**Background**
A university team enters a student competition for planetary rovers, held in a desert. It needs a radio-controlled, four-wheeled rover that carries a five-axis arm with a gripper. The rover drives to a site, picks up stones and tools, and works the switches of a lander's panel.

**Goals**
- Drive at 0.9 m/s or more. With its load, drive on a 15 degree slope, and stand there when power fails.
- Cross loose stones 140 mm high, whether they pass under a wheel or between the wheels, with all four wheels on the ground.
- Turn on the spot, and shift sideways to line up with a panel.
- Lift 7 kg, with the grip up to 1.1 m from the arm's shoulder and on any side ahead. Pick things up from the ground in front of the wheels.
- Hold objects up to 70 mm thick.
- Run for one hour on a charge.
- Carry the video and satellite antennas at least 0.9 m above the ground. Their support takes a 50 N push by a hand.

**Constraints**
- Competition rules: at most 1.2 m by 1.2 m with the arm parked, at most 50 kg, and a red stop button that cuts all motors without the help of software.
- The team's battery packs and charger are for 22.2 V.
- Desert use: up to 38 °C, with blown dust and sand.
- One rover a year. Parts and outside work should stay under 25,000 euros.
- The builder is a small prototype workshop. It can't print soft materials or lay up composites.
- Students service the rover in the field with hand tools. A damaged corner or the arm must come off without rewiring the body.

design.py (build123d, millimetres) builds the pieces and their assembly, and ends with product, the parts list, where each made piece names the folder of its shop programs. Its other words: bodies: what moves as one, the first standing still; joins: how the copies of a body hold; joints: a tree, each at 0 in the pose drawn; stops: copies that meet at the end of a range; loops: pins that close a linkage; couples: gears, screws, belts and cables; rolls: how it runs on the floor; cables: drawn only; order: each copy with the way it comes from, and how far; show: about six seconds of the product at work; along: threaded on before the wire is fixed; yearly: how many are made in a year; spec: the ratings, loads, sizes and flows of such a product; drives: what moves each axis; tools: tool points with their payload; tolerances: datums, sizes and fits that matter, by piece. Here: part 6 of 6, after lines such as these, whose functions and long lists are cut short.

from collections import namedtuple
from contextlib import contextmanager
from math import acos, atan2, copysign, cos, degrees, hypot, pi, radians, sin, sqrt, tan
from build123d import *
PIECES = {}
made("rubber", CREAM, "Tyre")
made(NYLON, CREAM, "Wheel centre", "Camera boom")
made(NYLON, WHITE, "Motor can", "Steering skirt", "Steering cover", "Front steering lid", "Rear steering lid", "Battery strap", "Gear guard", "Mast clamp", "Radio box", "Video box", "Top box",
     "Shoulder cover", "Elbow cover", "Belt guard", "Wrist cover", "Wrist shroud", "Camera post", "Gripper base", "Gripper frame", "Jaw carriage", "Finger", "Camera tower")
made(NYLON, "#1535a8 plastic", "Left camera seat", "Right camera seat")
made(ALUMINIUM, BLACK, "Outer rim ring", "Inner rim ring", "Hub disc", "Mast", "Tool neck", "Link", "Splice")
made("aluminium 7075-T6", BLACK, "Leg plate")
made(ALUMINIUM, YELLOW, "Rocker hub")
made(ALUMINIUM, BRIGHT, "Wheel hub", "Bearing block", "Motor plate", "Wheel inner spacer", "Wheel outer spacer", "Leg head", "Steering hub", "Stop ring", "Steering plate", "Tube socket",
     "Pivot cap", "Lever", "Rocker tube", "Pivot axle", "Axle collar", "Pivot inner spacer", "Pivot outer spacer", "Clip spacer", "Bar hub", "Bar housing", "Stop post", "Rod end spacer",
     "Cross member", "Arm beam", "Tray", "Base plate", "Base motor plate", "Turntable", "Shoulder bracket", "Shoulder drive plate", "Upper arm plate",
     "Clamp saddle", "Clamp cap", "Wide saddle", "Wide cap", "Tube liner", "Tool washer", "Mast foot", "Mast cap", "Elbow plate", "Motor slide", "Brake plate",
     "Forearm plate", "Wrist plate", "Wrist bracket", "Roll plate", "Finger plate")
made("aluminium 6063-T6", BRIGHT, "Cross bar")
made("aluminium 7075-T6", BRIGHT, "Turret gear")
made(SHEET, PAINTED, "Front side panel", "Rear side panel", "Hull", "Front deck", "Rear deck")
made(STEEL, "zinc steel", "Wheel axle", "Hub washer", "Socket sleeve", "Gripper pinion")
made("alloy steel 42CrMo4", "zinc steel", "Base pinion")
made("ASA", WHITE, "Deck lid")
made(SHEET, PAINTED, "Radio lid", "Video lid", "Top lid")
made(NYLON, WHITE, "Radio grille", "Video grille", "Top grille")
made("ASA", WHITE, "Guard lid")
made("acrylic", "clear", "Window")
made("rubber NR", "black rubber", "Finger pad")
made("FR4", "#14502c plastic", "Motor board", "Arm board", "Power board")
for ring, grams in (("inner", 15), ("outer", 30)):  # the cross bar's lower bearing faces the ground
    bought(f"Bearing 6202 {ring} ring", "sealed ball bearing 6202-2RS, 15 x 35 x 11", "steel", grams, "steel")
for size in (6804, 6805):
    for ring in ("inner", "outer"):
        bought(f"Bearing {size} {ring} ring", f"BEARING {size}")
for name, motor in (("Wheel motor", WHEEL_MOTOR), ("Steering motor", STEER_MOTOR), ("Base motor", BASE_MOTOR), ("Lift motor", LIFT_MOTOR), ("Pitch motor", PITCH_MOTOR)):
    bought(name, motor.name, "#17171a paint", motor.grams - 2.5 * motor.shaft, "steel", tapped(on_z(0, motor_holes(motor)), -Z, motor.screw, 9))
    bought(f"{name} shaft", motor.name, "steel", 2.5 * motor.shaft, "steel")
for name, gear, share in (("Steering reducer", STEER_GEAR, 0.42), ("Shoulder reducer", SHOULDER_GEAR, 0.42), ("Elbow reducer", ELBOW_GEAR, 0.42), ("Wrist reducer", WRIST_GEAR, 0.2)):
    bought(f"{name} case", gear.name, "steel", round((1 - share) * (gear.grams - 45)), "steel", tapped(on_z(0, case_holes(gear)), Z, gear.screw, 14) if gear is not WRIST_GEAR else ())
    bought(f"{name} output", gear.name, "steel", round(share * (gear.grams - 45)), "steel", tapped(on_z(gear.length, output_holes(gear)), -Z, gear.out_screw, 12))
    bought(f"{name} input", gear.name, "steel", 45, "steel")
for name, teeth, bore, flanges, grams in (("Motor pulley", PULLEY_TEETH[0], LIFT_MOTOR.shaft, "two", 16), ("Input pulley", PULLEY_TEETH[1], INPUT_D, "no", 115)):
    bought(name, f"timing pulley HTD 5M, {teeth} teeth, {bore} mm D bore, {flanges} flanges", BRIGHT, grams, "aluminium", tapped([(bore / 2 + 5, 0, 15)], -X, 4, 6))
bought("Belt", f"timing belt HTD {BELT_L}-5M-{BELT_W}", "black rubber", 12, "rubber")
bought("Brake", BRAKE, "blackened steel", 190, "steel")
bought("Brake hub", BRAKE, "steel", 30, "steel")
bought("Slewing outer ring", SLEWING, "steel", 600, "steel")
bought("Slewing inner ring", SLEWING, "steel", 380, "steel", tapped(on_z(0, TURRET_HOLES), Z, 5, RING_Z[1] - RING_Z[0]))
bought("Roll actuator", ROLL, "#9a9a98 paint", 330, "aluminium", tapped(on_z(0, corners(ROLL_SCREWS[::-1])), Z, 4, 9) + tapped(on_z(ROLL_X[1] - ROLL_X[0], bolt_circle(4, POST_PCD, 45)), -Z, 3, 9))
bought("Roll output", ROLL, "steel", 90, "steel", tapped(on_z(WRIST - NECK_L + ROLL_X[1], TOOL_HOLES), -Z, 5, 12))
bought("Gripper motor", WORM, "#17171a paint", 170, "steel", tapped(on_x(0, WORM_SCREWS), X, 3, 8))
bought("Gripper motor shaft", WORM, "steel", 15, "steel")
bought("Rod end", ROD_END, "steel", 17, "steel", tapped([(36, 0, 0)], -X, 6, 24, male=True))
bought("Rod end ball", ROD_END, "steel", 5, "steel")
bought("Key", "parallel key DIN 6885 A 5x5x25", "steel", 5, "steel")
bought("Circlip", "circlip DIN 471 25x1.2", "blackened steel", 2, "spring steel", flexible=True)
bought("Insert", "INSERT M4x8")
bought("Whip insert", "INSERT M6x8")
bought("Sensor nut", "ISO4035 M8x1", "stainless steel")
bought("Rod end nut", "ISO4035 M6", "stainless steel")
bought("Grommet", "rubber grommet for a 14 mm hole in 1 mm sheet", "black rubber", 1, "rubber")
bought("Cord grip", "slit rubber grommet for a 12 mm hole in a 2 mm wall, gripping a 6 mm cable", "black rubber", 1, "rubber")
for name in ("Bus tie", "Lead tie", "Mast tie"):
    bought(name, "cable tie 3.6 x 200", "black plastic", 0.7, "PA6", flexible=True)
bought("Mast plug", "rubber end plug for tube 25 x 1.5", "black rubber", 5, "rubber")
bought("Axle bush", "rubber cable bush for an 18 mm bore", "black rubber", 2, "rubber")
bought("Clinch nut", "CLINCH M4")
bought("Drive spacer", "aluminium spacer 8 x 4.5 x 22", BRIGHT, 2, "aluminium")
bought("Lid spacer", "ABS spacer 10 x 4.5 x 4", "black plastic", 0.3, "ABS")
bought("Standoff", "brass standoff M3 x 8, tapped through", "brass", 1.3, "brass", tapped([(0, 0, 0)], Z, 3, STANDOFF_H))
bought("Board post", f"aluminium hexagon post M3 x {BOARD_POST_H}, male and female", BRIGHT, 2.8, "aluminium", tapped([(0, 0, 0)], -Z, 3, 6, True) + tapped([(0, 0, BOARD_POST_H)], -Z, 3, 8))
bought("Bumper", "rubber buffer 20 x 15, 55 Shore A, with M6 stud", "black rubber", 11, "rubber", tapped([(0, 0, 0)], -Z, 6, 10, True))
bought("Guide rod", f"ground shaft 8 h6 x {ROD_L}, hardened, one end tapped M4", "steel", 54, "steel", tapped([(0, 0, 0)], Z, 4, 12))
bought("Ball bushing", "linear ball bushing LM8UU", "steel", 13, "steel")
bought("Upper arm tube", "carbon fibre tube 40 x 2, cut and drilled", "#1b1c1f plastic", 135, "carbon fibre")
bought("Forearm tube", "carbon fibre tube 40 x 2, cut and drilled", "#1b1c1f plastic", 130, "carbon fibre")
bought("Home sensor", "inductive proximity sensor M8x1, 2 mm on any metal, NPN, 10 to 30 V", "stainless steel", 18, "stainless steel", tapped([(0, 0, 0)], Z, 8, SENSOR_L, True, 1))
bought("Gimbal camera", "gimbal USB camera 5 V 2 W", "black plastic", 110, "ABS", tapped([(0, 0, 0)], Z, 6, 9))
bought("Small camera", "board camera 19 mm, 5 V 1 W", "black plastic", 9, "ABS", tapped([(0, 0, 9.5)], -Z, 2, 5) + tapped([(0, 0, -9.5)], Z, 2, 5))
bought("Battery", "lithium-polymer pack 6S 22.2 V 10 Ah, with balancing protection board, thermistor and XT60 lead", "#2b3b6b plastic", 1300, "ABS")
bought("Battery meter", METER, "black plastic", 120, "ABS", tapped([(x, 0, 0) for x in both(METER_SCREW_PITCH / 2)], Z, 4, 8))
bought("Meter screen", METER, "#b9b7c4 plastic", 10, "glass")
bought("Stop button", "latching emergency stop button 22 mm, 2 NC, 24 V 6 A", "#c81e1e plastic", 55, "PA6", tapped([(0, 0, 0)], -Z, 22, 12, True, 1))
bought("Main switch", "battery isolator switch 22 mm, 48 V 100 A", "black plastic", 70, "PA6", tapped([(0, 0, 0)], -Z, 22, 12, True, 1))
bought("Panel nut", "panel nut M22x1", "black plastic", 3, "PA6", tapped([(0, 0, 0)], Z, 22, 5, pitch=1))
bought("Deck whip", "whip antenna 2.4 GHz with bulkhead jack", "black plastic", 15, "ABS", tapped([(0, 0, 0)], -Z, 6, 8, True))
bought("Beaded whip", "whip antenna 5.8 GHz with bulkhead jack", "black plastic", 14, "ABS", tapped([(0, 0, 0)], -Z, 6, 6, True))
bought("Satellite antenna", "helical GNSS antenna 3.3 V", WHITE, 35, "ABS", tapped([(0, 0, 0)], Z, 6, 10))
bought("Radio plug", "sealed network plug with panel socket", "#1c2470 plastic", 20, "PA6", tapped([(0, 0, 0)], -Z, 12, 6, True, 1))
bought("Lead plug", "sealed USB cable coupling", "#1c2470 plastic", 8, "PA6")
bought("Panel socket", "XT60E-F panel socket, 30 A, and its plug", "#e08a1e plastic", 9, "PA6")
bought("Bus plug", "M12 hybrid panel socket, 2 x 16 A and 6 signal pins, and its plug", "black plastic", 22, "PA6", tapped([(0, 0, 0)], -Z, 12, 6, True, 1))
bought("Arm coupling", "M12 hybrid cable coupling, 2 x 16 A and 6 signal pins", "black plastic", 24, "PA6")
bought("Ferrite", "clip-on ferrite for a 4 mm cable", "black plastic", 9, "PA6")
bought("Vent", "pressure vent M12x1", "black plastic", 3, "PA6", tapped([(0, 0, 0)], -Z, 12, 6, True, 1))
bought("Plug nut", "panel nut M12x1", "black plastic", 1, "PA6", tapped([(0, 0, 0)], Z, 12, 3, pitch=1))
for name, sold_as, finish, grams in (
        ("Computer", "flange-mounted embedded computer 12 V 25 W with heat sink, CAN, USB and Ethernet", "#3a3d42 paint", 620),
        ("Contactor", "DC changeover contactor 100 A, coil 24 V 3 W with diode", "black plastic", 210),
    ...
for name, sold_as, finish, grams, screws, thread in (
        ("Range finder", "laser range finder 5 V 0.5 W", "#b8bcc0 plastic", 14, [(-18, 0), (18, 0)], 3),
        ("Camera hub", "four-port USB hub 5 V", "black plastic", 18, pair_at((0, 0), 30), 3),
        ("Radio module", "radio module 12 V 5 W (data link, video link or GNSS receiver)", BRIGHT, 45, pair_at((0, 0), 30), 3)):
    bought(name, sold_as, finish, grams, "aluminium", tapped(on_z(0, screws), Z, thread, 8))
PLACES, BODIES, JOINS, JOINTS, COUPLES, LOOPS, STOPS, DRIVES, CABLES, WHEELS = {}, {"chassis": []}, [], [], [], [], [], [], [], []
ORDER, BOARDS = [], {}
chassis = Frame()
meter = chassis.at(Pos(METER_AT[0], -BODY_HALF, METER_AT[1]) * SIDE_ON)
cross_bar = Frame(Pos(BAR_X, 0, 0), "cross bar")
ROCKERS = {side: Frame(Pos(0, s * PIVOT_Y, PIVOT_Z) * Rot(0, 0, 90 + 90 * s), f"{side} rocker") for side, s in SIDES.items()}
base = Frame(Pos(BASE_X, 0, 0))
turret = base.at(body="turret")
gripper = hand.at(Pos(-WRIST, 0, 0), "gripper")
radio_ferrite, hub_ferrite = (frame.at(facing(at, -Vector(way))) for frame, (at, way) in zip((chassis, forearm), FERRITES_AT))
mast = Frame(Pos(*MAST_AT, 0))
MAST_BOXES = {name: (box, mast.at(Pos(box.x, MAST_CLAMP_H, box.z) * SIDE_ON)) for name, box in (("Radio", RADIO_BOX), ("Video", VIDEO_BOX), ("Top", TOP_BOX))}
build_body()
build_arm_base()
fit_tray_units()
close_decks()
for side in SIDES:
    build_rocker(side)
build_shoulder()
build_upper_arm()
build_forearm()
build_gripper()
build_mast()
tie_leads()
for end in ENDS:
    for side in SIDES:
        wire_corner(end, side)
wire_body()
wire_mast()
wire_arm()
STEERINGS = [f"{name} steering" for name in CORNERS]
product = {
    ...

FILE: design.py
    "pieces": PIECES,
    "bodies": BODIES,
    "joins": JOINS,  # screws in tapped metal go in with thread locker, those with nuts have lock nuts
    # These pieces are screwed together for drilling and reaming their dowel holes, and stay together as a set
    "tolerances": {"together": [["Turntable", "Shoulder bracket"], ["Elbow plate", "Wide saddle"], ["Roll plate", "Wrist bracket"], ["Splice", "Front side panel"], ["Splice", "Rear side panel"]]},
    "joints": JOINTS,
    "stops": STOPS,
    "loops": LOOPS,
    "couples": COUPLES,
    "drives": DRIVES,
    "tools": [{"on": "Gripper frame-1", "at": gripper.point((-200, -10, 0)), "payload_kg": 7}],  # over a corner, the controller keeps a full load within 0.9 m of the base's axis, or the far wheel grows light; on a slope and whenever the rover drives, straight ahead and within 0.6 m
    "rolls": {"along": [-1, 0, 0], "wheels": WHEELS},
    # Rails:
    #   22.2 V battery: two 6S packs of 10 Ah, each on its own plug and 40 A fuse at the junction; from there through the main switch and the 60 A fuse to the power board.
    #     The socket in the tail charges both at 25.2 V and 10 A with the main switch off; each pack balances its own cells.
    #   22.2 V motors, 50 A: through the contactor to five branches of 15 A, one bus cable each: four corners and the arm.
    #     The arm's bus runs on from the base board to the shoulder, elbow and wrist boards and the roll actuator.
    #     The controller keeps the sum of a branch's motor currents under its fuse: they can't all take their peak at once. A motor board reads its bridges' sense outputs,
    #     an arm board a shunt ahead of its three-phase driver, and the roll actuator reports its own; 1.6 A of the arm's fuse is set aside for its four brakes and the gripper.
    #   22.2 V control, 3 A, ahead of the contactor: the meter, the stop loop, and over the bus each board's controller, encoders and home sensor, so no count is lost at a stop.
    #   Stop button: one contact breaks the contactor's coil, the other the bus's RUN line. Without RUN each board drops its brake and shuts its axes' bridges, whatever its controller does; the gripper's dies with the rail.
    #     The dropped contactor lays the motor rail on the brake resistor, which drains it and loads the wheel motors. All eight brakes are spring-applied, so the rover also stands on a slope
    #     after the main switch, a blown fuse or a flat battery: on 15 degrees a wheel needs 6.8 N m, and its brake holds 13.
    #     Each board also reads the motor rail; over 26 V its controller stops feeding back and shorts its motors.
    #   12 V, 8 A: from the converter (7.5 A fuse ahead of the contactor) to the computer and the data radio; the video radio has its 12 V and its data from the computer.
    #   5 V, 3 A: from the computer's USB ports to the gimbal cameras, the inertial sensor, the GNSS receiver (the blue lead), and the wrist's hub with three cameras and the range finder.
    #   3.3 V, 0.5 A: on each board, from the control rail.
    # A motor board has two bridges of 32 A peak.
    #   Corner boards: A wheel motor (4 A, 12 A peak, the thick outside loop), its brake 0.2 A and encoder (the thin loop), B steering motor (3 A, 8 A peak), and the steering's home sensor.
    #   Base board: A base motor (1.9 A, 5 A peak), its brake 0.2 A, and its home sensor; B is spare.
    # An arm board has a three-phase driver limited to 7.7 A and a bridge limited to 0.6 A. The driver's fault line drops the axis's brake by itself, and tells the controller.
    #   Shoulder and elbow boards: the motor (4.1 A, 7.5 A peak) with its Hall sensors and encoder, brake 0.25 A, and the home sensor.
    #   Wrist board: pitch motor (3.6 A, 7 A peak) with its Hall sensors and absolute encoder, brake 0.25 A, and the gripper motor (0.5 A, 0.6 A peak); the roll actuator has its own driver on the bus.
    # Where a lead passes a closed hole, its crimped contacts are pushed into the plug's housing afterwards.
    "cables": CABLES,
    "order": ORDER,
    "show": [
        {"move": {"roll": 400}, "seconds": 1.2},
        {"move": dict(zip(STEERINGS, (-45, 45, 45, -45))), "seconds": 0.7},
        {"move": {**dict.fromkeys(STEERINGS, 0), "shoulder": 112, "elbow": -44, "wrist pitch": 14, "left jaw": 15}, "seconds": 1.6},
        {"move": {"wrist roll": 90}, "seconds": 0.5},
        {"move": {"left jaw": -20}, "seconds": 0.5},
        {"move": {"shoulder": 70, "elbow": -70, "wrist pitch": 20, "base": 45}, "seconds": 1.2},
        {"move": {"shoulder": 0, "elbow": 0, "wrist pitch": 0, "wrist roll": 0, "base": 0, "left jaw": 0}, "seconds": 1.3},
    ],
    "spec": {
        "size": [1200, None, None], "grams": 50000, "volts": 22.2, "run_hours": 1,
        # 7 kg held between the fingers, and a hand on the mast
        "loads": [*({"on": f"Finger-{k}", "newtons": 35, "way": [0, 0, -1]} for k in (1, 2)), {"on": "Mast-1", "newtons": 50, "way": [0, 1, 0]}],
    },
}
